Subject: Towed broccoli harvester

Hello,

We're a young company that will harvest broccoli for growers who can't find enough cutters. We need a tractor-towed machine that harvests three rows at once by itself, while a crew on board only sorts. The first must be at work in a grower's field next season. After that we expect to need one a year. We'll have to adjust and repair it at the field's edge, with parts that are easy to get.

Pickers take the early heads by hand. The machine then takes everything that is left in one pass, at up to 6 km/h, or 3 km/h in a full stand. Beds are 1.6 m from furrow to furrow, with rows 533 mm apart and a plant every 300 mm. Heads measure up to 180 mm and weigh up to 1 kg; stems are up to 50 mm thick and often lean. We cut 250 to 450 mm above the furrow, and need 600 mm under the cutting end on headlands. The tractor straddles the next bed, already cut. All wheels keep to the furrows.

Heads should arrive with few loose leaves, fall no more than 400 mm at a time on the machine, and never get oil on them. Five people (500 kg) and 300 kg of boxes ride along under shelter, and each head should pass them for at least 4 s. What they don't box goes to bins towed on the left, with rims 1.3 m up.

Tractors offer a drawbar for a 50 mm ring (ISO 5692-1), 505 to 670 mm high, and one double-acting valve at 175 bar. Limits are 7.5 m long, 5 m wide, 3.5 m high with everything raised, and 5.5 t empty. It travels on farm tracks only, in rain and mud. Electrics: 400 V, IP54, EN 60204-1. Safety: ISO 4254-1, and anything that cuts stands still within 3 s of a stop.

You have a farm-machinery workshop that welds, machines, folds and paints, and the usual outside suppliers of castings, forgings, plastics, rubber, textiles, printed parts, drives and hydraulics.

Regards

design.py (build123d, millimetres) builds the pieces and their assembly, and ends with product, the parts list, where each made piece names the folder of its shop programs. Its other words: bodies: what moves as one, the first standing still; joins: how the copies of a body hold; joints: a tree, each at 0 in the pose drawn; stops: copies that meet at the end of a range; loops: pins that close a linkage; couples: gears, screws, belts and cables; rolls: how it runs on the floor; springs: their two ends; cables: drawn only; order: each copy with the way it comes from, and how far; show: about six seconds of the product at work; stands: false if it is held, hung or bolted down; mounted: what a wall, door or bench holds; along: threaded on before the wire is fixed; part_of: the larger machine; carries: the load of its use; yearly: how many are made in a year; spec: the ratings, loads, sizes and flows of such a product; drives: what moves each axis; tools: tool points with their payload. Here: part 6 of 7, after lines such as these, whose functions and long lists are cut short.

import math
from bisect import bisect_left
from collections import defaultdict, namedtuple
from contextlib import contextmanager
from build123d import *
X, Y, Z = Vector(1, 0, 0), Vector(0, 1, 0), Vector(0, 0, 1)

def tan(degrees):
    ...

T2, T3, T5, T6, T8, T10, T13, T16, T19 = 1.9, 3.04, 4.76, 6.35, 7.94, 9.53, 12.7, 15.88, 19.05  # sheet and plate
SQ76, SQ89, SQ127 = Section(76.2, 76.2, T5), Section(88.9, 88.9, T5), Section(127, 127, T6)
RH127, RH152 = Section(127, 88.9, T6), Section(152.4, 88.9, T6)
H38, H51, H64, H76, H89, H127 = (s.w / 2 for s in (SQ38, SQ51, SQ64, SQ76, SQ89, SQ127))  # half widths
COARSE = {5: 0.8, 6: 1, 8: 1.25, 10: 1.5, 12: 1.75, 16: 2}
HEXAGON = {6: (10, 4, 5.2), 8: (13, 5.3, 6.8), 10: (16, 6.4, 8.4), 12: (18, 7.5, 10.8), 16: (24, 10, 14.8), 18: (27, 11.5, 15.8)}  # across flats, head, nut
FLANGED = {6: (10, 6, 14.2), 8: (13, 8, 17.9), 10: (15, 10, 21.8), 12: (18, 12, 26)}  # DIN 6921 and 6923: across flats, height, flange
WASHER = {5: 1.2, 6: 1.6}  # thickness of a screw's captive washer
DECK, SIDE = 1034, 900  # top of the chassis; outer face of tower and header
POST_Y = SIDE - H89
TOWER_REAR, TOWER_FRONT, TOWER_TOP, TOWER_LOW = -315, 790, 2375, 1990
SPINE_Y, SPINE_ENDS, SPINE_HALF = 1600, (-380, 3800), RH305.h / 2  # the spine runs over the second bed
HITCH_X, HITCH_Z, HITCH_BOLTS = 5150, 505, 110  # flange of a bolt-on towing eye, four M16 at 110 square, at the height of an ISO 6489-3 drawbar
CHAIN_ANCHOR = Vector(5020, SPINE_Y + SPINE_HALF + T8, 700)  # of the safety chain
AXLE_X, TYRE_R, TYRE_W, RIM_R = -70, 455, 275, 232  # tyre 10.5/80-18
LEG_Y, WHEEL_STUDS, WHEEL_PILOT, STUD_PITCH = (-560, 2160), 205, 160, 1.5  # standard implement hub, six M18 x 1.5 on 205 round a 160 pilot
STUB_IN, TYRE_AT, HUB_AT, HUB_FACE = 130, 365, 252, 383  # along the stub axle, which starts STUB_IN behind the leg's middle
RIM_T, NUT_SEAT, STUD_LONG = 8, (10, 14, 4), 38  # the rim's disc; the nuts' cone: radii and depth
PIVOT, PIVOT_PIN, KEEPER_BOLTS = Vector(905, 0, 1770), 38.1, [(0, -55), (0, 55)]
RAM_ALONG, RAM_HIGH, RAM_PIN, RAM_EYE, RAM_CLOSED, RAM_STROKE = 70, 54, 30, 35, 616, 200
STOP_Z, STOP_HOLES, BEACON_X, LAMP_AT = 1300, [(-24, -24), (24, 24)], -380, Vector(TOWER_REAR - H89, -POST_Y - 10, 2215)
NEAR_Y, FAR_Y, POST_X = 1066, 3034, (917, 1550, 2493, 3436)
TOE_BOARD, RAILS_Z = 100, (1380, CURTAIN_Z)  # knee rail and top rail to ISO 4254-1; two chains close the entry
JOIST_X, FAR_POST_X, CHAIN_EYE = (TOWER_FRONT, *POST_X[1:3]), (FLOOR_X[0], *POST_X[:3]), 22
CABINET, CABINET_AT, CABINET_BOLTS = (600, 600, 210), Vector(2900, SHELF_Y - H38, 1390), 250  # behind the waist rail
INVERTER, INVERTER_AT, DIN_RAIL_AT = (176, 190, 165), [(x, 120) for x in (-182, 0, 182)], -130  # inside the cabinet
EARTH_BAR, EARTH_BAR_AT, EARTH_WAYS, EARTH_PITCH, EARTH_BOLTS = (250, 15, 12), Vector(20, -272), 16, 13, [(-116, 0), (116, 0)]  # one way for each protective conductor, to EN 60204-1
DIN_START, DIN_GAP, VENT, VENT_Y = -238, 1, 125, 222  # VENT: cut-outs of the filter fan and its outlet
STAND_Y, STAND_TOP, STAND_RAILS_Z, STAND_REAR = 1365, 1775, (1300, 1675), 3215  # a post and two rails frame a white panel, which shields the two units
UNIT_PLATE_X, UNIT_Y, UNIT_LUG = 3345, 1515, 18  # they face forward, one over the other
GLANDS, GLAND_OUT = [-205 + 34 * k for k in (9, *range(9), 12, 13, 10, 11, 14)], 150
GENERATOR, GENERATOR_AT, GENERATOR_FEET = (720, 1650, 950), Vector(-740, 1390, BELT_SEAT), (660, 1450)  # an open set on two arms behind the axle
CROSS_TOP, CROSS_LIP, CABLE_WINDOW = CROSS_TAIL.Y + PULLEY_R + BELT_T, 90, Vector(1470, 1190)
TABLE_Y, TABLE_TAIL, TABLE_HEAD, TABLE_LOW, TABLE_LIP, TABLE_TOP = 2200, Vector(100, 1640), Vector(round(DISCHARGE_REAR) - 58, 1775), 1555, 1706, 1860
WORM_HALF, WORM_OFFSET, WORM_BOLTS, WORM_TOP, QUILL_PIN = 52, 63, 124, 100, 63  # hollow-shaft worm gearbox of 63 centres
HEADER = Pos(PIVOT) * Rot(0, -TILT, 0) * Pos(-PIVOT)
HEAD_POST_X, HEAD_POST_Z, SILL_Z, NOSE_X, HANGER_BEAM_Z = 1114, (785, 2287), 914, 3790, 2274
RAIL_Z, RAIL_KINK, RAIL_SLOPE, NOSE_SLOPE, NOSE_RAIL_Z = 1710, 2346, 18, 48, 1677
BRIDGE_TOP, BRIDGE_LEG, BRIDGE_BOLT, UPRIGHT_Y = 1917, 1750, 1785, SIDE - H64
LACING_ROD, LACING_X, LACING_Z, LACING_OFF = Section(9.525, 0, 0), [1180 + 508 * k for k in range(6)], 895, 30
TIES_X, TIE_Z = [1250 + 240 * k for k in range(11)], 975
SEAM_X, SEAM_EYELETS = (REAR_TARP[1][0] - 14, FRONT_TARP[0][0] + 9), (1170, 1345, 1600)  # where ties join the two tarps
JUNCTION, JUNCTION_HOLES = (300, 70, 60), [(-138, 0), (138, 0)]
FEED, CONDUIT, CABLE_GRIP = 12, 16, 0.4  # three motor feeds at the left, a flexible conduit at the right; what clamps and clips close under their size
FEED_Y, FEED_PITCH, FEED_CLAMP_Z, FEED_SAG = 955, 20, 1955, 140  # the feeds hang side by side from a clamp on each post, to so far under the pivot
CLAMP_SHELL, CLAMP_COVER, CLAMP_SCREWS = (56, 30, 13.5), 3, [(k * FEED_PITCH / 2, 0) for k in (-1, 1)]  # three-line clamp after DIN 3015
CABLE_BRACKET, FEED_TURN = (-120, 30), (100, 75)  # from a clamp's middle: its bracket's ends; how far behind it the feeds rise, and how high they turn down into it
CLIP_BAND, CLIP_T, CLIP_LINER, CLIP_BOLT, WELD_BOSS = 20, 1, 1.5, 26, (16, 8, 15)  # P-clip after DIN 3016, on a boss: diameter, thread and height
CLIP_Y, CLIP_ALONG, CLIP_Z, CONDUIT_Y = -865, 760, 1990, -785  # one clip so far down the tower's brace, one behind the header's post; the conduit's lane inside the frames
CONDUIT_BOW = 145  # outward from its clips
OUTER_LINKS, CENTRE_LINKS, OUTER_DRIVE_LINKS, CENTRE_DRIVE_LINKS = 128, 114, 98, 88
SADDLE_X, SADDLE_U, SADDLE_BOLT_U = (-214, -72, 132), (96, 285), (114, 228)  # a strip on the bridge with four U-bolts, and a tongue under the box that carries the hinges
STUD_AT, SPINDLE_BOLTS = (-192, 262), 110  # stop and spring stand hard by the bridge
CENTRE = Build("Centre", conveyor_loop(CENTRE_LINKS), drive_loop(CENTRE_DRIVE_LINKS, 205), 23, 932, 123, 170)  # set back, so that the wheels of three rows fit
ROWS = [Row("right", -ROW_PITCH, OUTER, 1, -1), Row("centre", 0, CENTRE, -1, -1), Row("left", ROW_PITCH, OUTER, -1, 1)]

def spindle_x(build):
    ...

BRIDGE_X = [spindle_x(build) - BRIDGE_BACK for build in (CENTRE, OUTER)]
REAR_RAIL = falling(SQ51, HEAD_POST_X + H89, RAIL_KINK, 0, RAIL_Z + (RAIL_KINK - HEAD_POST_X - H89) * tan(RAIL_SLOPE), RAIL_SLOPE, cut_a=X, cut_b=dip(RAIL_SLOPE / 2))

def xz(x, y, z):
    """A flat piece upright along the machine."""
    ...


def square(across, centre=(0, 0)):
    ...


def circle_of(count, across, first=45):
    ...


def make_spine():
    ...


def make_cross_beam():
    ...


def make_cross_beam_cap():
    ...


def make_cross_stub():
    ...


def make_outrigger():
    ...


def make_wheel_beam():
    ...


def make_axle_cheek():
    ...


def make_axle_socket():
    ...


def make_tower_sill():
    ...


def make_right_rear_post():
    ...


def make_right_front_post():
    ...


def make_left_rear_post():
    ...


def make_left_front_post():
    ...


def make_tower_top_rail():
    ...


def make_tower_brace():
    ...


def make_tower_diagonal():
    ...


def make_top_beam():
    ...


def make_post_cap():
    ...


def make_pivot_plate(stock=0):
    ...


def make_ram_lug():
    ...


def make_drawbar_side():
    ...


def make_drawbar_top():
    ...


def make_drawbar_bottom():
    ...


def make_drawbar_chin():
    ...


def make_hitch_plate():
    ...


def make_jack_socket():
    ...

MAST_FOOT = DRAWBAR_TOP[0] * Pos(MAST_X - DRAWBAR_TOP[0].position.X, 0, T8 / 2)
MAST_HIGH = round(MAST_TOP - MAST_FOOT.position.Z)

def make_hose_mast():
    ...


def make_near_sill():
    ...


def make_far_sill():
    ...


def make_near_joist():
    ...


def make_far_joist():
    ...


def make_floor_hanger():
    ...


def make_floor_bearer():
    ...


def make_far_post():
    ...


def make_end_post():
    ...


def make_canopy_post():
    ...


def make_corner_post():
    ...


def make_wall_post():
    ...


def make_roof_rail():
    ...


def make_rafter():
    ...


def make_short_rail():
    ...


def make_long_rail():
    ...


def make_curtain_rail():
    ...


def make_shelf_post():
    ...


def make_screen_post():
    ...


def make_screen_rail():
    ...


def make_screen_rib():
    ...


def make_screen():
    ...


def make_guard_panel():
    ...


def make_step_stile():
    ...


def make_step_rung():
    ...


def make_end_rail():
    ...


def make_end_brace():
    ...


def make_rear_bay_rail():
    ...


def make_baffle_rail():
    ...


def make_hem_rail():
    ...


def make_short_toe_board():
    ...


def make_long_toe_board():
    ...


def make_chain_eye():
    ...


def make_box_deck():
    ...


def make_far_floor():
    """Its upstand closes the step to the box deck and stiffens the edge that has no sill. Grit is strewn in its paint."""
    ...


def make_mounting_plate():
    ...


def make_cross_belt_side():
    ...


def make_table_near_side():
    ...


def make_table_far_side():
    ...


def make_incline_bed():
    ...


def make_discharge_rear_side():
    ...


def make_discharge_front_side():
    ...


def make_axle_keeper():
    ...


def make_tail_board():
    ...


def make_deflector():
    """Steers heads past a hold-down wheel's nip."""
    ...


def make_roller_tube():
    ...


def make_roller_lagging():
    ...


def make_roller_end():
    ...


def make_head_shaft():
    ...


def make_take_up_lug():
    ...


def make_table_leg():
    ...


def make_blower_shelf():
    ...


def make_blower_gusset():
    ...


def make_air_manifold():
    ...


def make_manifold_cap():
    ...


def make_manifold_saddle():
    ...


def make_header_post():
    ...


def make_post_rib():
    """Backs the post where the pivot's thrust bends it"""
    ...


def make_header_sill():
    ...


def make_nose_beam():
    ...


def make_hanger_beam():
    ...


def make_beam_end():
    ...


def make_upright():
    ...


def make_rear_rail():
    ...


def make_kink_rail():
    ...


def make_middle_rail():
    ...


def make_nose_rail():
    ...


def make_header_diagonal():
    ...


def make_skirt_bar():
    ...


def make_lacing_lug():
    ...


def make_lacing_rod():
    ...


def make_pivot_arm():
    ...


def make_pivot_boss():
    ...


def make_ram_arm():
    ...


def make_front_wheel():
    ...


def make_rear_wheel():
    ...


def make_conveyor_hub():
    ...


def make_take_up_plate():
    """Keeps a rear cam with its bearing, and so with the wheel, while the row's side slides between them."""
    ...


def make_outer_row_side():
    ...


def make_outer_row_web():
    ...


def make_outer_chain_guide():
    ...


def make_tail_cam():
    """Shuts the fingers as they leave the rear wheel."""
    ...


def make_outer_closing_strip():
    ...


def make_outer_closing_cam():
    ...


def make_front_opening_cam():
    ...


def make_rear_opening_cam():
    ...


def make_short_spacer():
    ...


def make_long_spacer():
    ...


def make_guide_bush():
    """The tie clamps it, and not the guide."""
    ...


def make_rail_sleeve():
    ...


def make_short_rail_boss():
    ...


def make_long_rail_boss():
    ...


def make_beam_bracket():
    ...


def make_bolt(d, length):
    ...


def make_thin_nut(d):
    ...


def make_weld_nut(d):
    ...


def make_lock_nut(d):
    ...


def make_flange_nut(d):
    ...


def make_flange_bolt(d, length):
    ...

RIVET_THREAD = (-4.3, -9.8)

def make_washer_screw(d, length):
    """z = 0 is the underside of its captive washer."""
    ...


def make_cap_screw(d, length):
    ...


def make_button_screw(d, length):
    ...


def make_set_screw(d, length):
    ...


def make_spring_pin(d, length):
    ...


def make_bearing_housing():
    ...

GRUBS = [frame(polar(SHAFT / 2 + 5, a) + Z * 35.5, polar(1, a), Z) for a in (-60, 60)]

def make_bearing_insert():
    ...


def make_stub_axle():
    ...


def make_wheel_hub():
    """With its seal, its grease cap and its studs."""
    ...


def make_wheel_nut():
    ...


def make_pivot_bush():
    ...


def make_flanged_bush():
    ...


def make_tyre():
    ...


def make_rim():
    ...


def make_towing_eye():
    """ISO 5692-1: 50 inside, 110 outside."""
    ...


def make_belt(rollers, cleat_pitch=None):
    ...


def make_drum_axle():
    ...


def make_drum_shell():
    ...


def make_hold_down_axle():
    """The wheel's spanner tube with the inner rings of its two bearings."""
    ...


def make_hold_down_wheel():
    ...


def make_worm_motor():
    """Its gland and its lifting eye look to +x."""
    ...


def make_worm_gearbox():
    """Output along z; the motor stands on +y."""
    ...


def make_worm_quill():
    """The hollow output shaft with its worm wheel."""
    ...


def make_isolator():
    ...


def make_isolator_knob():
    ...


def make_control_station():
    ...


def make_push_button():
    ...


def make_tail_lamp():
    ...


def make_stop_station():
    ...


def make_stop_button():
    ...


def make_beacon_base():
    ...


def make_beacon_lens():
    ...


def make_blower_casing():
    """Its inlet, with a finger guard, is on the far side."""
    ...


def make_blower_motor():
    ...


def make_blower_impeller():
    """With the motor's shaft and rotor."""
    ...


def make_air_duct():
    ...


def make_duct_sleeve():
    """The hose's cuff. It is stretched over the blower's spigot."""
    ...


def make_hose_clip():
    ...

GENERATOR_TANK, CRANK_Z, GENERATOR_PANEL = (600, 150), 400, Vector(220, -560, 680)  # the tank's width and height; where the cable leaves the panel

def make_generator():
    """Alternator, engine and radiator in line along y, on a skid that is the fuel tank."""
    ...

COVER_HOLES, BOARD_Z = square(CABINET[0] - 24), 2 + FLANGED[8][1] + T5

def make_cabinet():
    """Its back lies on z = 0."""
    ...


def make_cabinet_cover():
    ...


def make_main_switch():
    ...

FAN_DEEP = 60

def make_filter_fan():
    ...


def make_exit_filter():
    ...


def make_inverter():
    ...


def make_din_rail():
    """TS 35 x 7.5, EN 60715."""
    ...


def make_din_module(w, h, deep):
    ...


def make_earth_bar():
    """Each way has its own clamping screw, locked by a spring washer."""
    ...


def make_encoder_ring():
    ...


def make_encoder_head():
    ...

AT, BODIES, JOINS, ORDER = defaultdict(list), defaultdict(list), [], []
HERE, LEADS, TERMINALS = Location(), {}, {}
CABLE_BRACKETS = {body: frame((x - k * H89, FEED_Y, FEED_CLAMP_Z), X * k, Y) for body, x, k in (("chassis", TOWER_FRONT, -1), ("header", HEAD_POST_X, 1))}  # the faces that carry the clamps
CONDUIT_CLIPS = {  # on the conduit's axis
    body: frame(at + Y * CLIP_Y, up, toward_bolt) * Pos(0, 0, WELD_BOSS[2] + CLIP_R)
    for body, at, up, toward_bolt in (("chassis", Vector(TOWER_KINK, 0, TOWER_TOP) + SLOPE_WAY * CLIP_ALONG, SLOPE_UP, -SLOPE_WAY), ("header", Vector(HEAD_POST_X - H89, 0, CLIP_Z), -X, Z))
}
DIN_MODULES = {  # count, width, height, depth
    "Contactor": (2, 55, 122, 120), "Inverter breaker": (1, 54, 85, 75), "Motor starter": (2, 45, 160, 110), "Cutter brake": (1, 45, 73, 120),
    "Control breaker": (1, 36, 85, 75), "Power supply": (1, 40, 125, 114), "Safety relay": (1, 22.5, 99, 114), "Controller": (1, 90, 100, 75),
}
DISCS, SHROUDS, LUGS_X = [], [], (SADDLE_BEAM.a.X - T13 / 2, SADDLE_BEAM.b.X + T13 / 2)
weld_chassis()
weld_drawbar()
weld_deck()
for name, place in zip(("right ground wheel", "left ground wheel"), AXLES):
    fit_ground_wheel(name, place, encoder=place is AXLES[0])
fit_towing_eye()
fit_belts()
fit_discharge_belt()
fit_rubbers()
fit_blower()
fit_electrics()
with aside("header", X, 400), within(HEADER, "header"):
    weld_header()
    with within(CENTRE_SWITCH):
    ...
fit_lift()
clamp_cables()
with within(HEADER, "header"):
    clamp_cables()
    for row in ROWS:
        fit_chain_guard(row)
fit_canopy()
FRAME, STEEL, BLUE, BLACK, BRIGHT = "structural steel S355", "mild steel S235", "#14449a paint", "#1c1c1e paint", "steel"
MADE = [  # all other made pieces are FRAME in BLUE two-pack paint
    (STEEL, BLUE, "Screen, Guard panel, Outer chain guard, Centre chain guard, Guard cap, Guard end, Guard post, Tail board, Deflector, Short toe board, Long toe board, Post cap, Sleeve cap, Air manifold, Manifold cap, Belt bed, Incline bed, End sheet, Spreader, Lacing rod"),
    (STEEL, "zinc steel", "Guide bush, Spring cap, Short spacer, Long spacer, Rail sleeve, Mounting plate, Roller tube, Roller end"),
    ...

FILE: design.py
TAPPED = {  # (d, x, y, z from, z to) in bought parts; a negative d is a male thread
    "Worm gearbox": [(8, p.X, p.Y, k * WORM_HALF, k * (WORM_HALF - 18)) for p in square(WORM_BOLTS) for k in (-1, 1)],
    "Wheel gear head": [(8, p.X, p.Y, 0, 18) for p in circle_of(4, SPINDLE_BOLTS)],
    "Cabinet": [(6, p.X, p.Y, CABINET[2], CABINET[2] - 6) for p in COVER_HOLES],
    "Beacon base": [(-8, 0, 0, 0, -10)],
    "Tail lamp": [(-8, 0, 0, 0, -10)],
    "Grease nipple": [(-10, 0, 0, 0, -6)],
    "Weld boss": [(WELD_BOSS[1], 0, 0, WELD_BOSS[2], 0)],
    "Wheel hub": [(-18, p.X, p.Y, HUB_FACE, HUB_FACE + STUD_LONG) for p in circle_of(6, WHEEL_STUDS, 0)],
    "Wheel nut": [(18, 0, 0, -NUT_SEAT[2], HEXAGON[18][2])],
}
TAPPED.update({"Cutter gear head": TAPPED["Wheel gear head"], "Cross gearbox": TAPPED["Worm gearbox"]})
U_BOLTS = {"Hanger U-bolt": (12, RH152.h, RH152.w, 26), "Nose U-bolt": (12, SQ89.w, SQ89.w, 26), "Saddle U-bolt": (10, SQ76.w, SQ76.w, 25)}
BOUGHT = {  # the name that it is sold by: its parts, each with material, finish and grams
    "worm gearbox 15:1 with motor 400 V 1.5 kW 4-pole IP65": [("Worm gearbox", "cast iron", "#23282e paint", 10500), ("Worm quill", "steel", BRIGHT, 2000), ("Worm motor", "aluminium", "#e2501a paint", 15000)],
    "worm gearbox 7.5:1 with motor 400 V 1.1 kW 4-pole IP65": [("Cross gearbox", "cast iron", "#23282e paint", 10500), ("Cross quill", "steel", BRIGHT, 2000), ("Cross motor", "aluminium", "#e2501a paint", 13000)],
    "hollow-shaft cover for a size 63 worm gear unit": [("Shaft cover", "steel", "#23282e paint", 410)],
    "planetary gearbox 16:1 with motor 400 V 0.55 kW 4-pole IP65": [("Wheel gear head", "aluminium", BLUE, 2800), ("Wheel motor shaft", "steel", BRIGHT, 1700), ("Wheel motor", "aluminium", BLACK, 7500)],
    "planetary gearbox 7:1 with motor 400 V 1.5 kW 2-pole IP65, increased-output frame IEC 80C": [("Cutter gear head", "aluminium", BLUE, 2800), ("Cutter motor shaft", "steel", BRIGHT, 1700), ("Cutter motor", "aluminium", BLACK, 11500)],
    "radial blower with motor 400 V 1.5 kW 2-pole": [("Blower casing", "aluminium", "#dcd6d2 paint", 5500), ("Blower plate", "steel", BLACK, 3900), ("Blower motor", "aluminium", "#2a86b8 paint", 10500), ("Blower impeller", "steel", BRIGHT, 7000)],
    "flanged bearing unit UCFL206-20": [("Bearing housing", "cast iron", "#28342c paint", 620), ("Bearing insert", "steel", BRIGHT, 300)],
    "sealed ball bearing 6205 2RS C3, 25 x 52 x 15": [("Spindle bearing outer", "steel", BRIGHT, 80), ("Spindle bearing inner", "steel", BRIGHT, 48)],
    "agricultural stub axle with six-stud hub, 2500 kg, adjustable taper roller bearings": [("Stub axle", "steel", BRIGHT, 12000), ("Wheel hub", "cast iron", "#9a9c9e paint", 14000)],
    "cone wheel nut M18 x 1.5": [("Wheel nut", "steel", "zinc steel", 55)],
    "polyamide wheel 200 x 50 on ball bearings, with spanner tube for M16": [("Hold-down axle", "steel", BRIGHT, 300), ("Hold-down wheel", "PA6", "white plastic", 950)],
    "shaft seal NBR 35 x 52 x 7": [("Spindle seal", "rubber NBR", "black rubber", 12)],
    "bronze bush 38.1 x 44.45 x 38.1": [("Pivot bush", "phosphor bronze", "bronze", 135)],
    "flanged bronze bush 38.1 x 44.45 x 41.3": [("Flanged bush", "phosphor bronze", "bronze", 180)],
    "self-lubricating graphited bronze bush 15.875 x 19.05 x 12.7": [("Hinge bush", "phosphor bronze", "bronze", 9)],
    "grease nipple DIN 71412 M10": [("Grease nipple", "steel", "zinc steel", 7)],
    "implement wheel 9 x 18 with tyre 10.5/80-18 14 PR, load index 138 A8 (2360 kg), 6 holes on 205": [("Rim", "steel", "#8d8f92 paint", 21000), ("Tyre", "rubber", "#3a2c25 rubber", 30000)],
    "forged bolt-on towing eye 50 ISO 5692-1, 10 t drawn, 2.5 t vertical": [("Towing eye", "steel", BLACK, 7000)],
    "hydraulic cylinder 63/35 x 200, 210 bar, with a long rear eye and a load-holding valve": [("Ram barrel", "steel", "#d5d6d8 paint", 8800), ("Ram rod", "steel", "chrome", 4400)],
    "turnbuckle link M24, 427 to 577 between its 19 mm clevises": [("Link clevis", "steel", "#cf1b20 paint", 700), ("Link lower screw", "steel", "zinc steel", 740), ("Link upper screw", "steel", "zinc steel", 290), ("Link lock nut", "steel", "zinc steel", 60), ("Link barrel", "steel", "#cf1b20 paint", 1900)],
    f"hollow-pin chain C2080HP, {OUTER_LINKS} links": [("Outer finger chain", "steel", "blackened steel", 11900)],
    f"hollow-pin chain C2080HP, {CENTRE_LINKS} links": [("Centre finger chain", "steel", "blackened steel", 10600)],
    "stainless slotted spring pin ISO 8752 8 x 12": [("Chain pin", "stainless steel", "stainless steel", 3)],
    "stainless knurled hinge pin 5 x 48": [("Comb pin", "stainless steel", "stainless steel", 7.4)],
    f"roller chain 12B-1, {OUTER_DRIVE_LINKS} links": [("Outer drive chain", "steel", "blackened steel", 2270)],
    f"roller chain 12B-1, {CENTRE_DRIVE_LINKS} links": [("Centre drive chain", "steel", "blackened steel", 2050)],
    "sprocket 12B-1, 19 teeth, bored 31.75": [("Drive sprocket", "steel", "blackened steel", 1050)],
    "food-grade PVC belt 500 wide with cleats, a K8 guide and a laced joint": [("Cross belt", "rubber", "#2860b0 rubber", 13500)],
    "food-grade PVC belt 500 wide with a K8 guide and a laced joint, 5.2 m": [("Table belt", "rubber", "#2860b0 rubber", 9400)],
    "food-grade PVC belt 500 wide with a K8 guide and a laced joint, 2.2 m": [("Discharge belt", "rubber", "black rubber", 4000)],
    "drum motor 89 x 516, 400 V 0.18 kW 70 rpm IP66, with 6 mm grooved lagging": [("Drum motor axle", "stainless steel", "stainless steel", 2400), ("Drum motor shell", "steel", "black rubber", 9100)],
    "idler pulley 89 x 516 on sealed bearings, with 6 mm grooved lagging": [("Idler axle", "stainless steel", "stainless steel", 2300), ("Idler shell", "steel", "black rubber", 5000)],
    "flexible air hose 114 with a clamping cuff": [("Air duct", "rubber", "#e6e6e2 rubber", 4200), ("Duct sleeve", "rubber", "#1f5cc0 rubber", 600)],
    "worm-drive hose clip 110-130": [("Hose clip", "stainless steel", "stainless steel", 45)],
    "three-line cable clamp 3 x 12, black PP shells with cover plate": [("Cable clamp shell", "PP", "black plastic", 12), ("Cable clamp cover", "steel", "zinc steel", 38)],
    "rubber-lined P-clip DIN 3016, 16 x 20": [("Conduit clip", "steel", "zinc steel", 19), ("Conduit clip liner", "rubber EPDM", "black rubber", 2)],
    "round weld boss M8, 16 x 15": [("Weld boss", "steel", BLUE, 18)],
    "open-frame diesel generator set on a skid tank, 35 kVA 400 V 50 Hz, with 50 A breaker and type B earth-leakage trip": [("Generator", "steel", "#2c3034 paint", 620000)],
    "steel enclosure 600 x 600 x 210 IP65 with EMC cable glands": [("Cabinet", "steel", "#d4d5d2 paint", 15000), ("Cabinet cover", "steel", "#d4d5d2 paint", 5300)],
    "filter fan 24 V 6 W 60 m3/h IP54, cut-out 125": [("Filter fan", "ABS", "light grey plastic", 420)],
    "exit filter IP54, cut-out 125": [("Exit filter", "ABS", "dark grey plastic", 140)],
    "frequency inverter 400 V 7.5 kW with safe torque off": [("Inverter", "ABS", "#30343a plastic", 3900)],
    "top-hat rail TS35": [("DIN rail", "steel", "zinc steel", 180)],
    "brass earth bar, 16 ways to 16 mm2": [("Earth bar", "brass", "brass", 340)],
    "DC injection brake 400 V 25 A for motors to 5.5 kW, with its braking contactor": [("Cutter brake", "ABS", "light grey plastic", 550)],
    "enclosed main switch 3-pole 400 V 63 A, lockable, IP66, with a 12-pole socket and plug": [("Main switch", "steel", "#d4d5d2 paint", 3800), ("Main switch knob", "PC", "black plastic", 40), ("Cab plug", "PC", "white plastic", 160)],
    "frequency inverter 400 V 2.2 kW IP66 with safe torque off": [("Table inverter", "aluminium", "#b4b8bc paint", 5300), ("Inverter keypad", "PC", "#28344c plastic", 150)],
    "safety contactor 65 A, coil 24 V": [("Contactor", "ABS", "dark grey plastic", 950)],
    "circuit breaker 3-pole 400 V C32": [("Inverter breaker", "ABS", "light grey plastic", 370)],
    "circuit breaker 2-pole 400 V C6": [("Control breaker", "ABS", "light grey plastic", 240)],
    "motor starter with breaker 400 V, settable 4 to 18 A, coil 24 V": [("Motor starter", "ABS", "dark grey plastic", 900)],
    "power supply 400 V to 24 V 5 A": [("Power supply", "aluminium", "aluminium", 650)],
    "two-channel safety relay 24 V with instant and delayed contacts": [("Safety relay", "ABS", "yellow plastic", 200)],
    "programmable controller 24 V with counter input": [("Controller", "ABS", "dark grey plastic", 420)],
    "enclosed motor-protection switch 3-pole, lockable, with overload release and auxiliary contact IP55": [("Isolator", "PC", "#e4e4e2 plastic", 380), ("Isolator knob", "PC", "#55585c plastic", 30)],
    "terminal box 300 x 70 x 60 IP66": [("Junction box", "PC", "#a8a8a0 plastic", 700)],
    "emergency stop station, two contacts, IP66": [("Stop station", "PC", "#e8c818 plastic", 150), ("Stop button", "PC", "#d01818 plastic", 40)],
    "push-button station, start, stop and reset, 24 V IP66": [("Control station", "PC", "light grey plastic", 260), ("Start button", "PC", "#1c9a3c plastic", 25), ("Halt button", "PC", "black plastic", 25), ("Reset button", "PC", "#1f5cc0 plastic", 25)],
    "white LED lamp 24 V 5 W": [("Tail lamp", "PC", "white plastic", 180)],
    "amber LED beacon with sounder 24 V 10 W": [("Beacon base", "ABS", "black plastic", 280), ("Beacon lens", "PC", "#f06a10 plastic", 220)],
    "magnetic encoder ring, 120 bore": [("Encoder ring", "steel", "blackened steel", 360)],
    "encoder read head 24 V": [("Encoder head", "aluminium", "black plastic", 120)],
    "square U-bolt M12, 90 x 180": [("Hanger U-bolt", "steel", "zinc steel", 410)],
    "square U-bolt M12, 90 x 115": [("Nose U-bolt", "steel", "zinc steel", 300)],
    "square U-bolt M10, 77 x 101": [("Saddle U-bolt", "steel", "zinc steel", 180)],
    "grooved clevis pin 19 x 50": [("Clevis pin 19", "steel", "zinc steel", 150)],
    "grooved clevis pin 30 x 70": [("Clevis pin 30", "steel", "zinc steel", 430)],
    "external circlip DIN 471 19 x 1.2": [("Circlip 19", "spring steel", "blackened steel", 1.3)],
    "external circlip DIN 471 30 x 1.5": [("Circlip 30", "spring steel", "blackened steel", 3.4)],
}
STANDARDS = {"Bolt": "ISO4017", "Nut": "ISO4032", "Thin nut": "ISO4035", "Lock nut": "ISO7040", "Cap screw": "ISO4762", "Button screw": "ISO7380", "Set screw": "ISO4026"}
FASTENERS = {  # the name that it is sold by, and the ends of its thread along z for a diameter and length
    "Flange bolt": ("serrated flange bolt DIN 6921", lambda d, length: (0, -length)),
    "Washer screw": ("button screw with captive washer", lambda d, length: (0, WASHER[d] - length)),
    "Flange nut": ("serrated flange nut DIN 6923", lambda d: (0, FLANGED[d][1])),
    "Weld nut": ("square weld nut DIN 928", lambda d: (0, 0.8 * d)),
    "Rivet nut": ("blind rivet nut, reduced head, grip 1.5 to 3.5,", lambda d: RIVET_THREAD),
}


def threads(name):
    if name in U_BOLTS:
        d, beam, _, length = U_BOLTS[name]
        return [{"male": True, "d": d, "pitch": COARSE[d], "from": [k * (beam + d + 1) / 2, 0, 0], "to": [k * (beam + d + 1) / 2, 0, length]} for k in (-1, 1)]
    if name == "Bearing insert":
        return [{"male": False, "d": 6, "pitch": COARSE[6], "from": list(grub.position), "to": list((grub * Pos(0, 0, -5)).position)} for grub in GRUBS]
    return [{"male": d < 0, "d": abs(d), "pitch": COARSE.get(abs(d), STUD_PITCH), "from": [x, y, z0], "to": [x, y, z1]} for d, x, y, z0, z1 in TAPPED.get(name, ())]


def folder(name):
    return name.lower().replace(" ", "_").replace("-", "_")


def entry(name):
    kind, _, size = name.rpartition(" ")
    for sold_as, parts in BOUGHT.items():
        for part, material, finish, grams in parts:
            if part == name:
                return {"bought": sold_as, "material": material, "finish": finish, "grams": grams, **({"threads": threads(name)} if threads(name) else {})}
    if kind in STANDARDS:
        return {"bought": f"{STANDARDS[kind]} {size}", "finish": "zinc steel"}
    if kind in FASTENERS:
        (sold_as, ends), (d, *length) = FASTENERS[kind], map(int, size[1:].split("x"))
        first, last = ends(d, *length)
        thread = {"male": bool(length), "d": d, "pitch": COARSE[d], "from": [0, 0, first], "to": [0, 0, last]}
        return {"bought": f"{sold_as} {size}", "material": "steel", "finish": BRIGHT if "Weld" in kind else "zinc steel", "grams": round(0.0065 * d * d * (sum(length) + 2 * d), 1), "threads": [thread]}
    if kind == "Spring pin":
        d, length = map(int, size.split("x"))
        return {"bought": f"slotted spring pin ISO 8752 {d} x {length}", "material": "spring steel", "finish": "blackened steel", "grams": round(0.004 * d * d * length, 1)}
    material, finish = next(((material, finish) for material, finish, names in MADE if name in names.split(", ")), (FRAME, BLUE))
    return {"folder": folder(name), "material": material, "finish": finish}


def placed(name, piece):
    return [place * piece for place in AT[name]]


# ================================================================ cables and hoses
# Rails. 400 V three-phase, 50 A, from the 35 kVA (28 kW) generator over its 50 A breaker and 30 mA earth-leakage trip, a 4G10, the main switch and two safety contactors in series.
#   All sixteen motors at their rating take 39 A, 21.3 kW. The cabinet is wired in 10 mm2 up to each breaker, in 6 mm2 behind the inverters' C32 and in 1.5 mm2 behind the power supply's C6.
#   24 V DC, 5 A, from the power supply, for the controller, the safety relay, the coils, the filter fan, the beacon, the lamp and the encoder.
# Earth: a way of the earth bar each for the supply's core, the cores of the six outgoing 400 V cables, the three inverters, the power supply, the cabinet, its cover, and the chassis (10 mm2).
#   The cables' screens are clamped all round in their glands.
# Each of the cabinet's inverters gives 17 A, and 25 A for a minute: twice its motors' rating.
# Inverter 1: three conveyor motors, 3.4 A each, on one screened 4G2.5 along the hanger beam, each behind its isolator.
# Inverter 2: six alignment wheel motors, 1.5 A each, on one screened 4G2.5 to the terminal box, then 4G1.5 through each isolator.
# Inverter 3: cross belt motor, 2.6 A, on a screened 4G1.5 with a pair for its thermal contact.
# Table inverter (5.5 A, with its own fuses; fed from the C32 on a 4G4 with two pairs for run and safe torque off): table and discharge motors, 0.6 and 3.4 A, wired like the cross belt's.
# Starter 1 (set to 12 A): three cutter motors, 3.2 A each, on one 4G2.5 to the terminal box. When it drops out, the DC injection brake across its contactor stops them within 2 s.
# Starter 2 (set to 3.2 A): blower motor, on a 4G1.5.
# Trip loop: each lockable isolator has an overload release set to its motor, and an auxiliary contact on a pair in its feed. The contacts lie in series, and reach the controller
#   from the terminal box through the conduit over the right pivot, or with inverter 1's cable. One that opens stops every drive; closing it again starts nothing.
# Controller: start, stop and reset buttons at the table (7 x 0.75) and in the cab (12 x 0.75, with its stop button). Start sounds the beacon for 3 s, then runs up the cutters
#   (58 A for under a second, alone on the generator), the blower, the belts and the rows. It counts the right wheel's encoder (4 x 0.5, screened), sets inverters 1 and 2
#   to the ground speed, and lights beacon and lamp (4 x 0.75).
# Safety relay: the stop buttons on the tower, at both ends of the crew's floor and in the cab, two channels each (4 x 0.75), drop the starters and the inverters' safe torque off
#   at once, and both contactors 2.5 s later, when the cutters stand (stop category 1).
#   Its reset is manual and monitored: after a stop, or after the main switch, nothing turns until reset and then start are pressed.
# The three feeds to the header are oil-proof PUR drag-chain cable, and the conduit is corrugated PA12 for repeated flexing.
# Oil: one double-acting valve of the tractor, 175 bar, works both rams.
CABLES = []
Crest = namedtuple("Crest", "body at way")  # the middle of a slack loop between two clamps


def rounded(d, route):
    """route: corners, (x, y, z) on the chassis or (body, point), and crests. Each corner is rounded to four diameters, or as far as its legs allow."""
    for n, stop in enumerate(route):
        if isinstance(stop, Crest):
            return [*rounded(d, route[:n]), stop, *rounded(d, route[n + 1 :])]
    bodies, corners = zip(*((stop if isinstance(stop[0], str) else ("chassis", Vector(*stop))) for stop in route))
    legs = [b - a for a, b in zip(corners, corners[1:])]
    through = [(bodies[0], corners[0], legs[0])]
    for body, corner, before, after in zip(bodies[1:], corners[1:], legs, legs[1:]):
        room = [leg.length * (0.9 if leg in (legs[0], legs[-1]) else 0.49) for leg in (before, after)]
        back = min(max(4 * d * tan(before.get_angle(after) / 2), 2 * d), *room)
        through += [(body, corner - before.normalized() * back, before), (body, corner + after.normalized() * back, after)]
    return [*through, (bodies[-1], corners[-1], legs[-1])]


def cable(d, finish, *route):
    CABLES.append({"d": d, "finish": finish, "through": [[body, [round(c, 1) for c in p], [round(c, 3) for c in way.normalized()]] for body, p, way in rounded(d, route)]})


def on_header(x, y, z, body="header"):
    return body, (HEADER * Pos(x, y, z)).position


def level(name, out=0):
    """A lead's point in the level header's sizes."""
    _, at, way = LEADS[name]
    return (HEADER.inverse() * Pos(at + way * out)).position


def leaving(name, out=50):
    body, at, way = LEADS[name]
    return [(body, at), (body, at + way * out)]


def in_cabinet(*points):
    return [tuple((xz(*CABINET_AT) * Pos(p)).position) for p in points]


def terminal(device, side, aside_by=0, out=35):
    """On a device's upper (1) or lower (-1) face, in the cabinet's sizes."""
    middle, high = TERMINALS[device]
    return middle + Vector(aside_by, side * high / 2, out)


FIELD = [  # where the cable of each gland ends
    ("Contactor-1", 1, 0), ("Inverter-3", -1, -20), ("Motor starter-2", -1, 0), ("Controller-1", -1, -10), ("Controller-1", -1, 10), ("Safety relay-1", -1, -7),
    ("Safety relay-1", -1, 0), ("Inverter-1", -1, 50), ("Inverter-2", -1, 50), ("Motor starter-1", -1, 0), ("Inverter breaker-1", -1, 22), ("Safety relay-1", -1, 7),
    ("Controller-1", -1, 32), ("Controller-1", -1, -24),
]


def from_cabinet(n, z):
    """From its terminal through gland n down to z."""
    (device, side, aside_by), gland = FIELD[n], Vector(GLANDS[n], -CABINET[1] / 2, GLAND_OUT)
    if device.startswith("Inverter"):
        end = terminal(device, side, aside_by, GLAND_OUT - 12)
        inside = [end, end - Y * 70, gland + (0, 130, 2 * n), gland + Y * 60]
    elif side > 0:  # over the device's front
        end = terminal(device, side, aside_by, 55)
        inside = [end, end + Y * 55, Vector(end.X, end.Y + 55, GLAND_OUT + 30), gland + (0, 70, 30), gland + Y * 20]
    else:
        end, bend = terminal(device, side, aside_by), 35 + 2 * n
        inside = [end, Vector(end.X, gland.Y + bend, end.Z), gland + Y * (bend + 15)]
    return in_cabinet(*inside, gland + Y * (z - CABINET_AT.Z - gland.Y))

def wire_cabinet():
    def link(d, finish, a, b, lane):
        cable(d, finish, *in_cabinet(a, Vector(a.X, lane, a.Z), Vector(b.X, lane, b.Z), b))

    power, branch, control, inverters, starters = (13, "black rubber"), (11, "black rubber"), (3, "#2040a0 rubber"), ["Inverter-1", "Inverter-2", "Inverter-3"], ["Motor starter-1", "Motor starter-2"]
    first, second = "Contactor-1", "Contactor-2"
    supply, relay, controller = "Power supply-1", "Safety relay-1", "Controller-1"
    link(*power, terminal(first, -1, -12), terminal(second, -1, 18), DIN_RAIL_AT - 112)
    link(9, power[1], terminal(first, 1, -20, 15), terminal("Control breaker-1", 1, 0, 15), -6)
    link(6, power[1], terminal("Control breaker-1", -1, -8, 15), terminal(supply, -1, -8, 10), DIN_RAIL_AT - 90)
    for n, device in enumerate(["Inverter breaker-1", *starters]):
        link(*power, terminal(second, 1, 15 * n - 18, 20 + 15 * n), terminal(device, 1, 8, 20 + 15 * n), -12)
    for n, device in enumerate(inverters):  # from under their breaker, up over its front
        a, b = terminal("Inverter breaker-1", -1, 15 * n - 15), terminal(device, -1, -50, 135)
        cable(*branch, *in_cabinet(a, a - Y * 50, Vector(a.X, a.Y - 50, b.Z), Vector(a.X, -60 - 12 * n, b.Z), Vector(b.X, -30, b.Z), b))
    for side, lane in ((1, -22), (-1, DIN_RAIL_AT - 105)):  # the brake's feed, and its output to the cutters' motors
        link(8, power[1], terminal(starters[0], side, -12, 60), terminal("Cutter brake-1", side, 0, 60), lane)
    for device, aside_by in ((relay, 0), (controller, -40)):
        link(*control, terminal(supply, -1, aside_by / 4, 20), terminal(device, -1, aside_by, 20), DIN_RAIL_AT - 85 + aside_by / 8)
    for source, devices in ((relay, [first, second, controller, *inverters, *starters]), (controller, [*starters, *inverters, "Cutter brake-1"])):
        for n, device in enumerate(devices):
            out = 12 + 6 * n + 3 * (source == controller)
            link(*control, terminal(source, 1, 0, out), terminal(device, -1 if device in inverters else 1, 18, out), 5 - 5 * (source == controller))
    fan = Vector(FAN_DEEP - CABINET[0] / 2, -VENT_Y, (CABINET[2] - VENT) / 2 + 1)
    source = terminal(supply, -1, 12, 28)
    cable(*control, *in_cabinet(source, Vector(source.X, fan.Y, source.Z), fan))


def wire_earths():
    """Each conductor as its diameter and its way from the far end; they take the bar's ways from left to right."""
    floor, lane, low = -CABINET[1] / 2, EARTH_BAR_AT.Y + 45, BOARD_Z + EARTH_BAR[2] / 2
    mains = [n for n, (device, _, _) in enumerate(FIELD) if device.startswith(("Contactor", "Inverter", "Motor"))]
    earths = [(4 if n else 6, [Vector(GLANDS[n], y, GLAND_OUT - 4) for y in (floor, lane)]) for n in mains]
    for end in (terminal(f"Inverter-{n}", -1, -35, 150) for n in (1, 2, 3)):
        earths.append((5, [end, Vector(end.X, lane, end.Z)]))
    end = terminal("Power supply-1", -1, -15, 45)
    earths.append((3, [end, Vector(end.X, lane, end.Z)]))
    earths.append((4, [Vector(235, lane + 40, CABINET[2]), Vector(235, lane + 40, 135)]))  # the cover's own stud
    earths.append((5, [Vector(200, y, 60) for y in (floor + 2, lane)]))  # the cabinet's
    bond = Vector(GLANDS[-1] + 7, DECK - CABINET_AT.Z, GLAND_OUT - 4)  # level with the stud on the front joist, under the last gland
    earths.append((6, [Vector(POST_X[3] - CABINET_AT.X, bond.Y, bond.Z), bond + Y * 20, Vector(bond.X, lane, bond.Z)]))
    for way, (d, route) in enumerate(sorted(earths, key=lambda earth: earth[1][-1].X)):
        x = EARTH_BAR_AT.X + (way - (EARTH_WAYS - 1) / 2) * EARTH_PITCH
        cable(d, "#7cb518 rubber", *in_cabinet(*route, Vector(x, lane, low), Vector(x, EARTH_BAR_AT.Y, low)))


def under_deck(n, x, lane=None, start=None):
    """From gland n, or from start, back to x, each cable in a lane of its own beside the spine."""
    y, z = 1490 - 22 * (lane or n), 880
    return [*(start or from_cabinet(n, z)), (2580, y, z), (x, y, z)]


def plumb_from(name, z):
    """From a lead straight up or down to z."""
    at = LEADS[name][1]
    return [tuple(at), (at.X, at.Y, z)]


def behind_belt(n, x, start=None):
    """Over the front cross beam and through the windows in the cross belt's sides."""
    route = under_deck(n, 880, start=start)
    y = route[-1][1]
    return [*route, (880, y, CABLE_WINDOW.Y), (x, y, CABLE_WINDOW.Y)]


def past_pivot(n, *ahead):
    """Up beside the left post and down through its clamp, in a slack loop under the pivot, up through the header's clamp, and on to each x ahead."""
    x, y, mouth, over = 860 + 22 * (n - 7), FEED_Y + FEED_PITCH * (8 - n), FEED_CLAMP_Z - CLAMP_SHELL[1] / 2, FEED_CLAMP_Z + FEED_TURN[1]
    rear, front = ((place * Pos(0, 0, CLAMP_SHELL[2])).position.X for place in CABLE_BRACKETS.values())
    riser = [(x, y, 880), (x, y, 1400), *((rear - FEED_TURN[0], y, z) for z in (1650, over)), (rear, y, over)]
    loop = [(rear, y, mouth), Crest("chassis", Vector((rear + front) / 2, y, PIVOT.Z - FEED_SAG), X), on_header(front, y, mouth)]
    return [*under_deck(n, x), *riser, *loop, *(on_header(at, y, 2230) for at in (front, *ahead))]


def conduit_bow():
    """Out over the right brace through its clip, in a slack level bow round the post's top, and in through the clip behind the header's post."""
    rear, front = CONDUIT_CLIPS["chassis"].position, (HEADER * CONDUIT_CLIPS["header"]).position
    out_of = lambda body, clip: [(body, Vector(clip.X, y, clip.Z)) for y in (CONDUIT_Y, CLIP_Y - CLIP_BAND / 2)]
    return [*out_of("chassis", rear), Crest("chassis", (rear + front) / 2 - Y * (CLIP_BAND / 2 + CONDUIT_BOW), front - rear), *out_of("header", front)[::-1]]


def wire_chassis():
    dark, grey = "black rubber", "#6c6e70 rubber"
    panel = GENERATOR_AT + GENERATOR_PANEL
    cable(20, dark, *behind_belt(0, -100, plumb_from("supply", 850)), (-410, 1000, CABLE_WINDOW.Y), (-410, panel.Y, panel.Z), tuple(panel))
    cable(20, dark, *from_cabinet(0, 940), *plumb_from("switched supply", 940)[::-1])
    motor = LEADS["cross belt head"][1]
    cable(11, dark, *behind_belt(1, 100), (100, motor.Y - 110, CABLE_WINDOW.Y), (100, motor.Y - 110, motor.Z), *leaving("cross belt head", 110)[::-1])
    motor = LEADS["blower"][1]
    cable(11, dark, *behind_belt(2, 20), (20, 1100, 1050), (20, 760, 1050), (-390, 760, 1050), (-390, 760, 2150), (-390, motor.Y, 2150), (-740, motor.Y, 2230), (-740, motor.Y, motor.Z), tuple(motor))
    beacon = (BEACON_X, 58 - POST_Y, TOWER_TOP + 15)
    cable(7, grey, *behind_belt(3, 40), (40, 1100, 1050), (40, 740, 1050), (-380, 740, 1050), (-380, 740, 2170), (-380, -780, 2170), (BEACON_X, -750, beacon[2]), beacon)
    cable(5, grey, beacon, (BEACON_X, -770, beacon[2]), (BEACON_X, -790, LAMP_AT.Z), (BEACON_X, LAMP_AT.Y + 30, LAMP_AT.Z))
    head_y = LEG_Y[0] - H127 - T13 - 25
    cable(6, grey, *behind_belt(4, 60), (60, 1100, 1050), (60, -450, 1050), (40, -450, 700), (40, head_y + 17, 700), (AXLE_X, head_y + 17, 640), (AXLE_X, head_y + 17, TYRE_R + 107))
    button = LEADS["tower stop"][1]
    cable(7, grey, *under_deck(5, 842), (842, button.Y, 880), (button.X, button.Y, 1000), tuple(button))
    under_table = lambda name, y: [(LEADS[name][1].X, y, 1530), (LEADS[name][1].X, LEADS[name][1].Y, 1530), LEADS[name][:2]]
    for n, name, x, y in ((6, "table stop 0", 2800, 2400), (13, "controls", 3070, 2380)):
        cable(8, grey, *from_cabinet(n, 1042), (x, 1520, 1042), (x, 1850, 1042), (2600, 1850, 1530), (2600, y, 1530), *under_table(name, y))
    cable(8, grey, *under_table("table stop 0", 2415)[::-1], *under_table("table stop 1", 2415))
    feed, over_plate = LEADS["table inverter feed"][1], STAND_TOP + 35
    cable(12, dark, *from_cabinet(10, 1010), (3300, feed.Y, 1010), (3300, feed.Y, over_plate), *plumb_from("table inverter feed", over_plate)[::-1])
    cable(9, dark, *plumb_from("table inverter table", over_plate), (3280, UNIT_Y, over_plate), (3200, 1700, 1590), (TABLE_HEAD.X, 1700, 1590), *leaving("table head", 70)[::-1])
    spare = [(3400, y, z) for y, z in ((1570, 2000), (1520, 1880), (1420, 1870), (1310, 1980), (1420, 1945), (1645, 1895), (1875, 1965), (2110, 1985))]  # a loop under the front wall
    cable(11, "#d8401c rubber", *leaving("table inverter discharge", 70), *spare, *leaving("discharge head", 150)[::-1])
    for z in RAILS_Z:  # chains across the entry
        a, b = POST_X[0] + H38 + CHAIN_EYE + 14, POST_X[1] - H38 - CHAIN_EYE - 14
        cable(12, "zinc steel", (a, FAR_Y, z), ((a + b) / 2, FAR_Y, z - 40), (b, FAR_Y, z))
    anchor = CHAIN_ANCHOR + (34, RAM_HIGH, 0)
    cable(24, "zinc steel", tuple(anchor), (HITCH_X + 60, anchor.Y, 600), (HITCH_X + 190, anchor.Y, HITCH_Z + 60))  # the safety chain to the tractor
    hook = (MAST_FOOT * Pos(0, 0, MAST_HIGH - 45)).position
    over_mast = lambda y: [(3560, y, 1075), (3850, y, 1050), (hook.X - 160, y, 975), (hook.X - 90, y, hook.Z), (hook.X + 70, y, hook.Z), (hook.X + 170, y, 1000), (HITCH_X + 50, y, 1020)]
    cable(10, grey, *from_cabinet(11, 980), *plumb_from("cab socket", 980)[::-1])
    cable(10, dark, *plumb_from("cab plug", 1130), *over_mast(SPINE_Y + 22))  # to the buttons in the cab
    for n, port in enumerate(("down", "up")):
        y, z = SPINE_Y + 40 + 20 * n, 840 - 22 * n
        rise = (870 + 24 * n, 1005)
        cable(16, "#8c8c8a rubber", *over_mast(y)[::-1], (3520, 1440, 1075), (3520, 1440, z), (rise[0], 1440, z), (*rise, z), (*rise, 2050), (LEADS[f"left ram {port}"][1].X + 20, rise[1], LEADS[f"left ram {port}"][1].Z + 80), *leaving(f"left ram {port}", 75)[::-1])
        beam = lambda k: (TOWER_REAR + 70 + 20 * n, k * 700, 2380)
        cable(16, dark, *leaving(f"left ram {port}", 70), beam(1), (beam(1)[0] + 60, 0, 2330), beam(-1), *leaving(f"right ram {port}", 70)[::-1])


def wire_header():
    dark, white = "black rubber", "#e6e6e4 rubber"
    along_beam = lambda y: on_header(HEAD_POST_X + 72, y, 2330)
    for n, row in enumerate(ROWS[::-1]):
        name = f"{row.name} drive"
        feed, switch, gland = level(f"{name} feed"), level(f"{name} switch"), level(name, 45)
        start = [*past_pivot(7), along_beam(930)] if n == 0 else [along_beam(level(f"{ROWS[-n].name} drive feed").Y + 50)]
        over = [on_header(feed.X + 70, feed.Y, feed.Z + 55)] if row.build is CENTRE else []
        cable(FEED, dark, *start, along_beam(feed.Y), *over, on_header(feed.X, feed.Y, max(2330, feed.Z + 55)), LEADS[f"{name} feed"][:2])
        cable(10, white, LEADS[name][:2], on_header(*(gland + X * 50)), on_header(switch.X + 10, switch.Y, gland.Z), LEADS[f"{name} switch"][:2])
    box_x, box_z, lane_z = BRIDGE_X[1] + H76 + 30, BRIDGE_TOP - H76 - JUNCTION[1] / 2, 1800
    into_box = lambda n, lane: [on_header(lane, 22 * n - 110, lane_z), on_header(box_x, 22 * n - 110, lane_z), on_header(box_x, 22 * n - 110, box_z)]
    for n in (0, 1):
        y, rail = 822 - 14 * n, REAR_RAIL.a
        cable(FEED, dark, *past_pivot(8 + n, rail.X + 60), on_header(rail.X + 160, y, rail.Z + 20), on_header(RAIL_KINK, y, RAIL_Z), on_header(BRIDGE_X[1] - 60 - 14 * n, y, RAIL_Z),
              on_header(BRIDGE_X[1] - 60 - 14 * n, y - 100, lane_z), *into_box(10 - n, BRIDGE_X[1] - 60 - 14 * n))
    y, lane = -826, BRIDGE_X[1] - 74  # the trip loop's conduit
    cable(CONDUIT, dark, *under_deck(12, 860, lane=6), (860, -POST_Y, 880), (860, -POST_Y, 1400), (860, -785, 1520), (760, -785, 1620), *conduit_bow(),
          on_header(1300, -797, 2020), on_header(RAIL_KINK, y, RAIL_Z), on_header(lane, y, RAIL_Z), on_header(lane, y + 100, lane_z), *into_box(-1, lane))
    for n, (name, kind, _, _) in enumerate(sorted(DISCS, key=lambda disc: level(disc[0]).Y)):
        row = next(row for row in ROWS if name.startswith(row.name))
        body, switch, gland, feed = LEADS[name][0], level(f"{name} switch"), level(name), level(f"{name} feed")
        out = level(f"{name} switch", 75).X
        cable(10, white, LEADS[name][:2], on_header(gland.X, switch.Y, gland.Z, body), on_header(out, switch.Y, switch.Z, body), LEADS[f"{name} switch"][:2])
        drop = spindle_x(row.build) + 150 if kind == "Wheel" else level(f"{name} feed", 42).X
        past = drop if kind == "Wheel" else spindle_x(row.build) + SADDLE_X[0] - 12
        y, lane = row.y + (n % 3 - 1) * 14, BRIDGE_X[1] + 5 - 6 * n
        over_fingers = [on_header(drop, y, feed.Z - 40)] if drop < past else []
        home = into_box(n, lane)[row.build is CENTRE :]
        cable(10, dark, LEADS[f"{name} feed"][:2], on_header(drop, feed.Y, feed.Z, body), *over_fingers, on_header(past, y, feed.Z - 40), on_header(past, y, lane_z), *([] if row.build is CENTRE else [on_header(lane, y, lane_z)]), *home)
    for k in (-1, 1):  # elastic ties from the tarps' eyelets to the lacing rod
        for x in TIES_X:
            cable(6, dark, *(on_header(x, k * (SIDE + off), z) for off, z in ((-8, TIE_Z), (20, TIE_Z), (LACING_OFF + 16, LACING_Z - 12), (LACING_OFF - 14, LACING_Z - 14))))
        for z in SEAM_EYELETS:
            cable(3, white, *(on_header(x, k * (SIDE + off), z) for x, off in ((SEAM_X[0], -1), (SEAM_X[0], 12), (SEAM_X[1], 12), (SEAM_X[1], -1))))


wire_cabinet()
wire_earths()
wire_chassis()
wire_header()


if __name__ == "__main__":
    assembly = Compound(children=[
        *placed("Spine", make_spine()),  # Spine
        *placed("Cross beam", make_cross_beam()),  # Cross beam
        *placed("Cross beam cap", make_cross_beam_cap()),  # Cross beam cap
        *placed("Cross stub", make_cross_stub()),  # Cross stub
        *placed("Outrigger", make_outrigger()),  # Outrigger
        *placed("Far joist", make_far_joist()),  # Far joist
        *placed("Wheel beam", make_wheel_beam()),  # Wheel beam
        *placed("Axle cheek", make_axle_cheek()),  # Axle cheek
        *placed("Axle socket", make_axle_socket()),  # Axle socket
        *placed("Right rear post", make_right_rear_post()),  # Right rear post
        *placed("Left rear post", make_left_rear_post()),  # Left rear post
        *placed("Right front post", make_right_front_post()),  # Right front post
        *placed("Left front post", make_left_front_post()),  # Left front post
        *placed("Tower sill", make_tower_sill()),  # Tower sill
        *placed("Cross belt side", make_cross_belt_side()),  # Cross belt side
        *placed("Incline bed", make_incline_bed()),  # Incline bed
        *placed("Take-up lug", make_take_up_lug()),  # Take-up lug
        *placed("Deflector", make_deflector()),  # Deflector
        *placed("Tail board", make_tail_board()),  # Tail board
        *placed("Tower top rail", make_tower_top_rail()),  # Tower top rail
        *placed("Tower brace", make_tower_brace()),  # Tower brace
        *placed("Tower diagonal", make_tower_diagonal()),  # Tower diagonal
        *placed("Post cap", make_post_cap()),  # Post cap
        *placed("Pivot plate", make_pivot_plate()),  # Pivot plate
        *placed("Ram lug", make_ram_lug()),  # Ram lug
        *placed("Top beam", make_top_beam()),  # Top beam
        *placed("Blower shelf", make_blower_shelf()),  # Blower shelf
        *placed("Blower gusset", make_blower_gusset()),  # Blower gusset
        *placed("Manifold saddle", make_manifold_saddle()),  # Manifold saddle
        *placed("Air manifold", make_air_manifold()),  # Air manifold
        *placed("Manifold cap", make_manifold_cap()),  # Manifold cap
        *placed("Drawbar side", make_drawbar_side()),  # Drawbar side
        *placed("Drawbar top", make_drawbar_top()),  # Drawbar top
        *placed("Drawbar bottom", make_drawbar_bottom()),  # Drawbar bottom
        *placed("Drawbar chin", make_drawbar_chin()),  # Drawbar chin
        *placed("Hitch plate", make_hitch_plate()),  # Hitch plate
        *placed("Jack socket", make_jack_socket()),  # Jack socket
        *placed("Hose mast", make_hose_mast()),  # Hose mast
        *placed("Near sill", make_near_sill()),  # Near sill
        *placed("Near joist", make_near_joist()),  # Near joist
        *placed("Floor hanger", make_floor_hanger()),  # Floor hanger
        *placed("Floor bearer", make_floor_bearer()),  # Floor bearer
        *placed("Far sill", make_far_sill()),  # Far sill
        *placed("Box deck", make_box_deck()),  # Box deck
        *placed("Far floor", make_far_floor()),  # Far floor
        *placed("Step stile", make_step_stile()),  # Step stile
        *placed("Step rung", make_step_rung()),  # Step rung
        *placed("Far post", make_far_post()),  # Far post
        *placed("Rear bay rail", make_rear_bay_rail()),  # Rear bay rail
        *placed("Long rail", make_long_rail()),  # Long rail
        *placed("Short toe board", make_short_toe_board()),  # Short toe board
        *placed("Long toe board", make_long_toe_board()),  # Long toe board
        *placed("End post", make_end_post()),  # End post
        *placed("End rail", make_end_rail()),  # End rail
        *placed("End brace", make_end_brace()),  # End brace
        *placed("Chain eye", make_chain_eye()),  # Chain eye
        *placed("Baffle rail", make_baffle_rail()),  # Baffle rail
        *placed("Table leg", make_table_leg()),  # Table leg
        *placed("Table far side", make_table_far_side()),  # Table far side
        *placed("Table near side", make_table_near_side()),  # Table near side
        *placed("Canopy post", make_canopy_post()),  # Canopy post
        *placed("Guard panel", make_guard_panel()),  # Guard panel
        *placed("Roof rail", make_roof_rail()),  # Roof rail
        *placed("Corner post", make_corner_post()),  # Corner post
        *placed("Rafter", make_rafter()),  # Rafter
        *placed("Wall post", make_wall_post()),  # Wall post
        *placed("Hem rail", make_hem_rail()),  # Hem rail
        *placed("Short rail", make_short_rail()),  # Short rail
        *placed("Curtain rail", make_curtain_rail()),  # Curtain rail
        *placed("Shelf post", make_shelf_post()),  # Shelf post
        *placed("Discharge rear side", make_discharge_rear_side()),  # Discharge rear side
        *placed("Discharge front side", make_discharge_front_side()),  # Discharge front side
        *placed("Screen post", make_screen_post()),  # Screen post
        *placed("Screen rail", make_screen_rail()),  # Screen rail
        *placed("Screen", make_screen()),  # Screen
        *placed("Screen rib", make_screen_rib()),  # Screen rib
        *placed("Encoder head", make_encoder_head()),  # Encoder head
        *placed("Cap screw M6x16", make_cap_screw(6, 16)),  # Cap screw M6x16
        *placed("Stub axle", make_stub_axle()),  # Stub axle
        *placed("Wheel hub", make_wheel_hub()),  # Wheel hub
        *placed("Encoder ring", make_encoder_ring()),  # Encoder ring
        *placed("Bolt M16x120", make_bolt(16, 120)),  # Bolt M16x120
        *placed("Lock nut M16", make_lock_nut(16)),  # Lock nut M16
        *placed("Rim", make_rim()),  # Rim
        *placed("Tyre", make_tyre()),  # Tyre
        *placed("Wheel nut", make_wheel_nut()),  # Wheel nut
        *placed("Towing eye", make_towing_eye()),  # Towing eye
        *placed("Bolt M16x35", make_bolt(16, 35)),  # Bolt M16x35
        *placed("Bearing housing", make_bearing_housing()),  # Bearing housing
        *placed("Bearing insert", make_bearing_insert()),  # Bearing insert
        *placed("Bolt M12x35", make_bolt(12, 35)),  # Bolt M12x35
        *placed("Flange nut M12", make_flange_nut(12)),  # Flange nut M12
        *placed("Thin nut M12", make_thin_nut(12)),  # Thin nut M12
        *placed("Bolt M12x70", make_bolt(12, 70)),  # Bolt M12x70
        *placed("Roller tube", make_roller_tube()),  # Roller tube
        *placed("Roller end", make_roller_end()),  # Roller end
        *placed("Roller lagging", make_roller_lagging()),  # Roller lagging
        *placed("Spring pin 8x85", make_spring_pin(8, 85)),  # Spring pin 8x85
        *placed("Set screw M6x5", make_set_screw(6, 5)),  # Set screw M6x5
        *placed("Flange bolt M8x20", make_flange_bolt(8, 20)),  # Flange bolt M8x20
        *placed("Head shaft", make_head_shaft()),  # Head shaft
        *placed("Spring pin 8x45", make_spring_pin(8, 45)),  # Spring pin 8x45
        *placed("Table belt", make_belt([TABLE_TAIL, TABLE_HEAD])),  # Table belt
        *placed("Stop station", make_stop_station()),  # Stop station
        *placed("Stop button", make_stop_button()),  # Stop button
        *placed("Cap screw M5x12", make_cap_screw(5, 12)),  # Cap screw M5x12
        *placed("Control station", make_control_station()),  # Control station
        *placed("Start button", make_push_button()),  # Start button
        *placed("Halt button", make_push_button()),  # Halt button
        *placed("Reset button", make_push_button()),  # Reset button
        *placed("Cross gearbox", make_worm_gearbox()),  # Cross gearbox
        *placed("Cross quill", make_worm_quill()),  # Cross quill
        *placed("Cross motor", make_worm_motor()),  # Cross motor
        *placed("Hold-down axle", make_hold_down_axle()),  # Hold-down axle
        *placed("Hold-down wheel", make_hold_down_wheel()),  # Hold-down wheel
        *placed("Idler axle", make_drum_axle()),  # Idler axle
        *placed("Idler shell", make_drum_shell()),  # Idler shell
        *placed("Drum motor axle", make_drum_axle()),  # Drum motor axle
        *placed("Drum motor shell", make_drum_shell()),  # Drum motor shell
        *placed("Axle keeper", make_axle_keeper()),  # Axle keeper
        *placed("Flange bolt M8x12", make_flange_bolt(8, 12)),  # Flange bolt M8x12
        *placed("Bolt M16x100", make_bolt(16, 100)),  # Bolt M16x100
        *placed("Blower casing", make_blower_casing()),  # Blower casing
        *placed("Blower motor", make_blower_motor()),  # Blower motor
        *placed("Blower impeller", make_blower_impeller()),  # Blower impeller
        *placed("Flange nut M8", make_flange_nut(8)),  # Flange nut M8
        *placed("Flange bolt M8x30", make_flange_bolt(8, 30)),  # Flange bolt M8x30
        *placed("Hose clip", make_hose_clip()),  # Hose clip
        *placed("Air duct", make_air_duct()),  # Air duct
        *placed("Duct sleeve", make_duct_sleeve()),  # Duct sleeve
        *placed("Generator", make_generator()),  # Generator
        *placed("Cabinet", make_cabinet()),  # Cabinet
        *placed("Mounting plate", make_mounting_plate()),  # Mounting plate
        *placed("Inverter", make_inverter()),  # Inverter
        *placed("Cap screw M5x10", make_cap_screw(5, 10)),  # Cap screw M5x10
        *placed("DIN rail", make_din_rail()),  # DIN rail
        *placed("Earth bar", make_earth_bar()),  # Earth bar
        *placed("Flange bolt M6x20", make_flange_bolt(6, 20)),  # Flange bolt M6x20
        *placed("Cap screw M5x8", make_cap_screw(5, 8)),  # Cap screw M5x8
        *placed("Contactor", make_din_module(*DIN_MODULES["Contactor"][1:])),  # Contactor
        *placed("Inverter breaker", make_din_module(*DIN_MODULES["Inverter breaker"][1:])),  # Inverter breaker
        *placed("Motor starter", make_din_module(*DIN_MODULES["Motor starter"][1:])),  # Motor starter
        *placed("Cutter brake", make_din_module(*DIN_MODULES["Cutter brake"][1:])),  # Cutter brake
        *placed("Control breaker", make_din_module(*DIN_MODULES["Control breaker"][1:])),  # Control breaker
        *placed("Power supply", make_din_module(*DIN_MODULES["Power supply"][1:])),  # Power supply
        *placed("Safety relay", make_din_module(*DIN_MODULES["Safety relay"][1:])),  # Safety relay
        *placed("Controller", make_din_module(*DIN_MODULES["Controller"][1:])),  # Controller
        *placed("Filter fan", make_filter_fan()),  # Filter fan
        *placed("Exit filter", make_exit_filter()),  # Exit filter
        *placed("Main switch", make_main_switch()),  # Main switch
        *placed("Cabinet cover", make_cabinet_cover()),  # Cabinet cover
        *placed("Button screw M6x12", make_button_screw(6, 12)),  # Button screw M6x12
        *placed("Beacon base", make_beacon_base()),  # Beacon base
        *placed("Beacon lens", make_beacon_lens()),  # Beacon lens
        *placed("Tail lamp", make_tail_lamp()),  # Tail lamp
        *placed("Hanger beam", make_hanger_beam()),  # Hanger beam
        *placed("Beam end", make_beam_end()),  # Beam end
        *placed("Header post", make_header_post()),  # Header post
        *placed("Header sill", make_header_sill()),  # Header sill
        *placed("Post rib", make_post_rib()),  # Post rib
        *placed("Pivot arm", make_pivot_arm()),  # Pivot arm
        *placed("Pivot boss", make_pivot_boss()),  # Pivot boss
        *placed("Ram arm", make_ram_arm()),  # Ram arm
        *placed("Upright", make_upright()),  # Upright
        *placed("Rear rail", make_rear_rail()),  # Rear rail
        *placed("Kink rail", make_kink_rail()),  # Kink rail
        *placed("Middle rail", make_middle_rail()),  # Middle rail
        *placed("Nose rail", make_nose_rail()),  # Nose rail
        *placed("Header diagonal", make_header_diagonal()),  # Header diagonal
        *placed("Skirt bar", make_skirt_bar()),  # Skirt bar
        *placed("Lacing lug", make_lacing_lug()),  # Lacing lug
        *placed("Lacing rod", make_lacing_rod()),  # Lacing rod
        *placed("Nose beam", make_nose_beam()),  # Nose beam
        *placed("Beam bracket", make_beam_bracket()),  # Beam bracket
        *placed("Flanged bush", make_flanged_bush()),  # Flanged bush
        *placed("Pivot bush", make_pivot_bush()),  # Pivot bush
        *placed("Isolator", make_isolator()),  # Isolator
        *placed("Isolator knob", make_isolator_knob()),  # Isolator knob
        *placed("Outer row side", make_outer_row_side()),  # Outer row side
        *placed("Long rail boss", make_long_rail_boss()),  # Long rail boss
        *placed("Weld nut M10", make_weld_nut(10)),  # Weld nut M10
        *placed("Take-up plate", make_take_up_plate()),  # Take-up plate
        *placed("Bolt M12x40", make_bolt(12, 40)),  # Bolt M12x40
        *placed("Bolt M12x100", make_bolt(12, 100)),  # Bolt M12x100
        *placed("Front opening cam", make_front_opening_cam()),  # Front opening cam
        *placed("Washer screw M6x20", make_washer_screw(6, 20)),  # Washer screw M6x20
        *placed("Rear opening cam", make_rear_opening_cam()),  # Rear opening cam

        *placed("Washer screw M6x25", make_washer_screw(6, 25)),  # Washer screw M6x25
        *placed("Bolt M12x160", make_bolt(12, 160)),  # Bolt M12x160
        *placed("Long spacer", make_long_spacer()),  # Long spacer
        *placed("Guide bush", make_guide_bush()),  # Guide bush
        *placed("Outer row web", make_outer_row_web()),  # Outer row web
        *placed("Outer chain guide", make_outer_chain_guide()),  # Outer chain guide
        *placed("Short spacer", make_short_spacer()),  # Short spacer
        *placed("Rail sleeve", make_rail_sleeve()),  # Rail sleeve
        *placed("Conveyor hub", make_conveyor_hub()),  # Conveyor hub
        *placed("Rear wheel", make_rear_wheel()),  # Rear wheel
        *placed("Front wheel", make_front_wheel()),  # Front wheel
        *placed("Short rail boss", make_short_rail_boss()),  # Short rail boss
        *placed("Outer closing cam", make_outer_closing_cam()),  # Outer closing cam
        *placed("Tail cam", make_tail_cam()),  # Tail cam
        *placed("Outer closing strip", make_outer_closing_strip()),  # Outer closing strip
        *placed("Washer screw M6x16", make_washer_screw(6, 16)),  # Washer screw M6x16
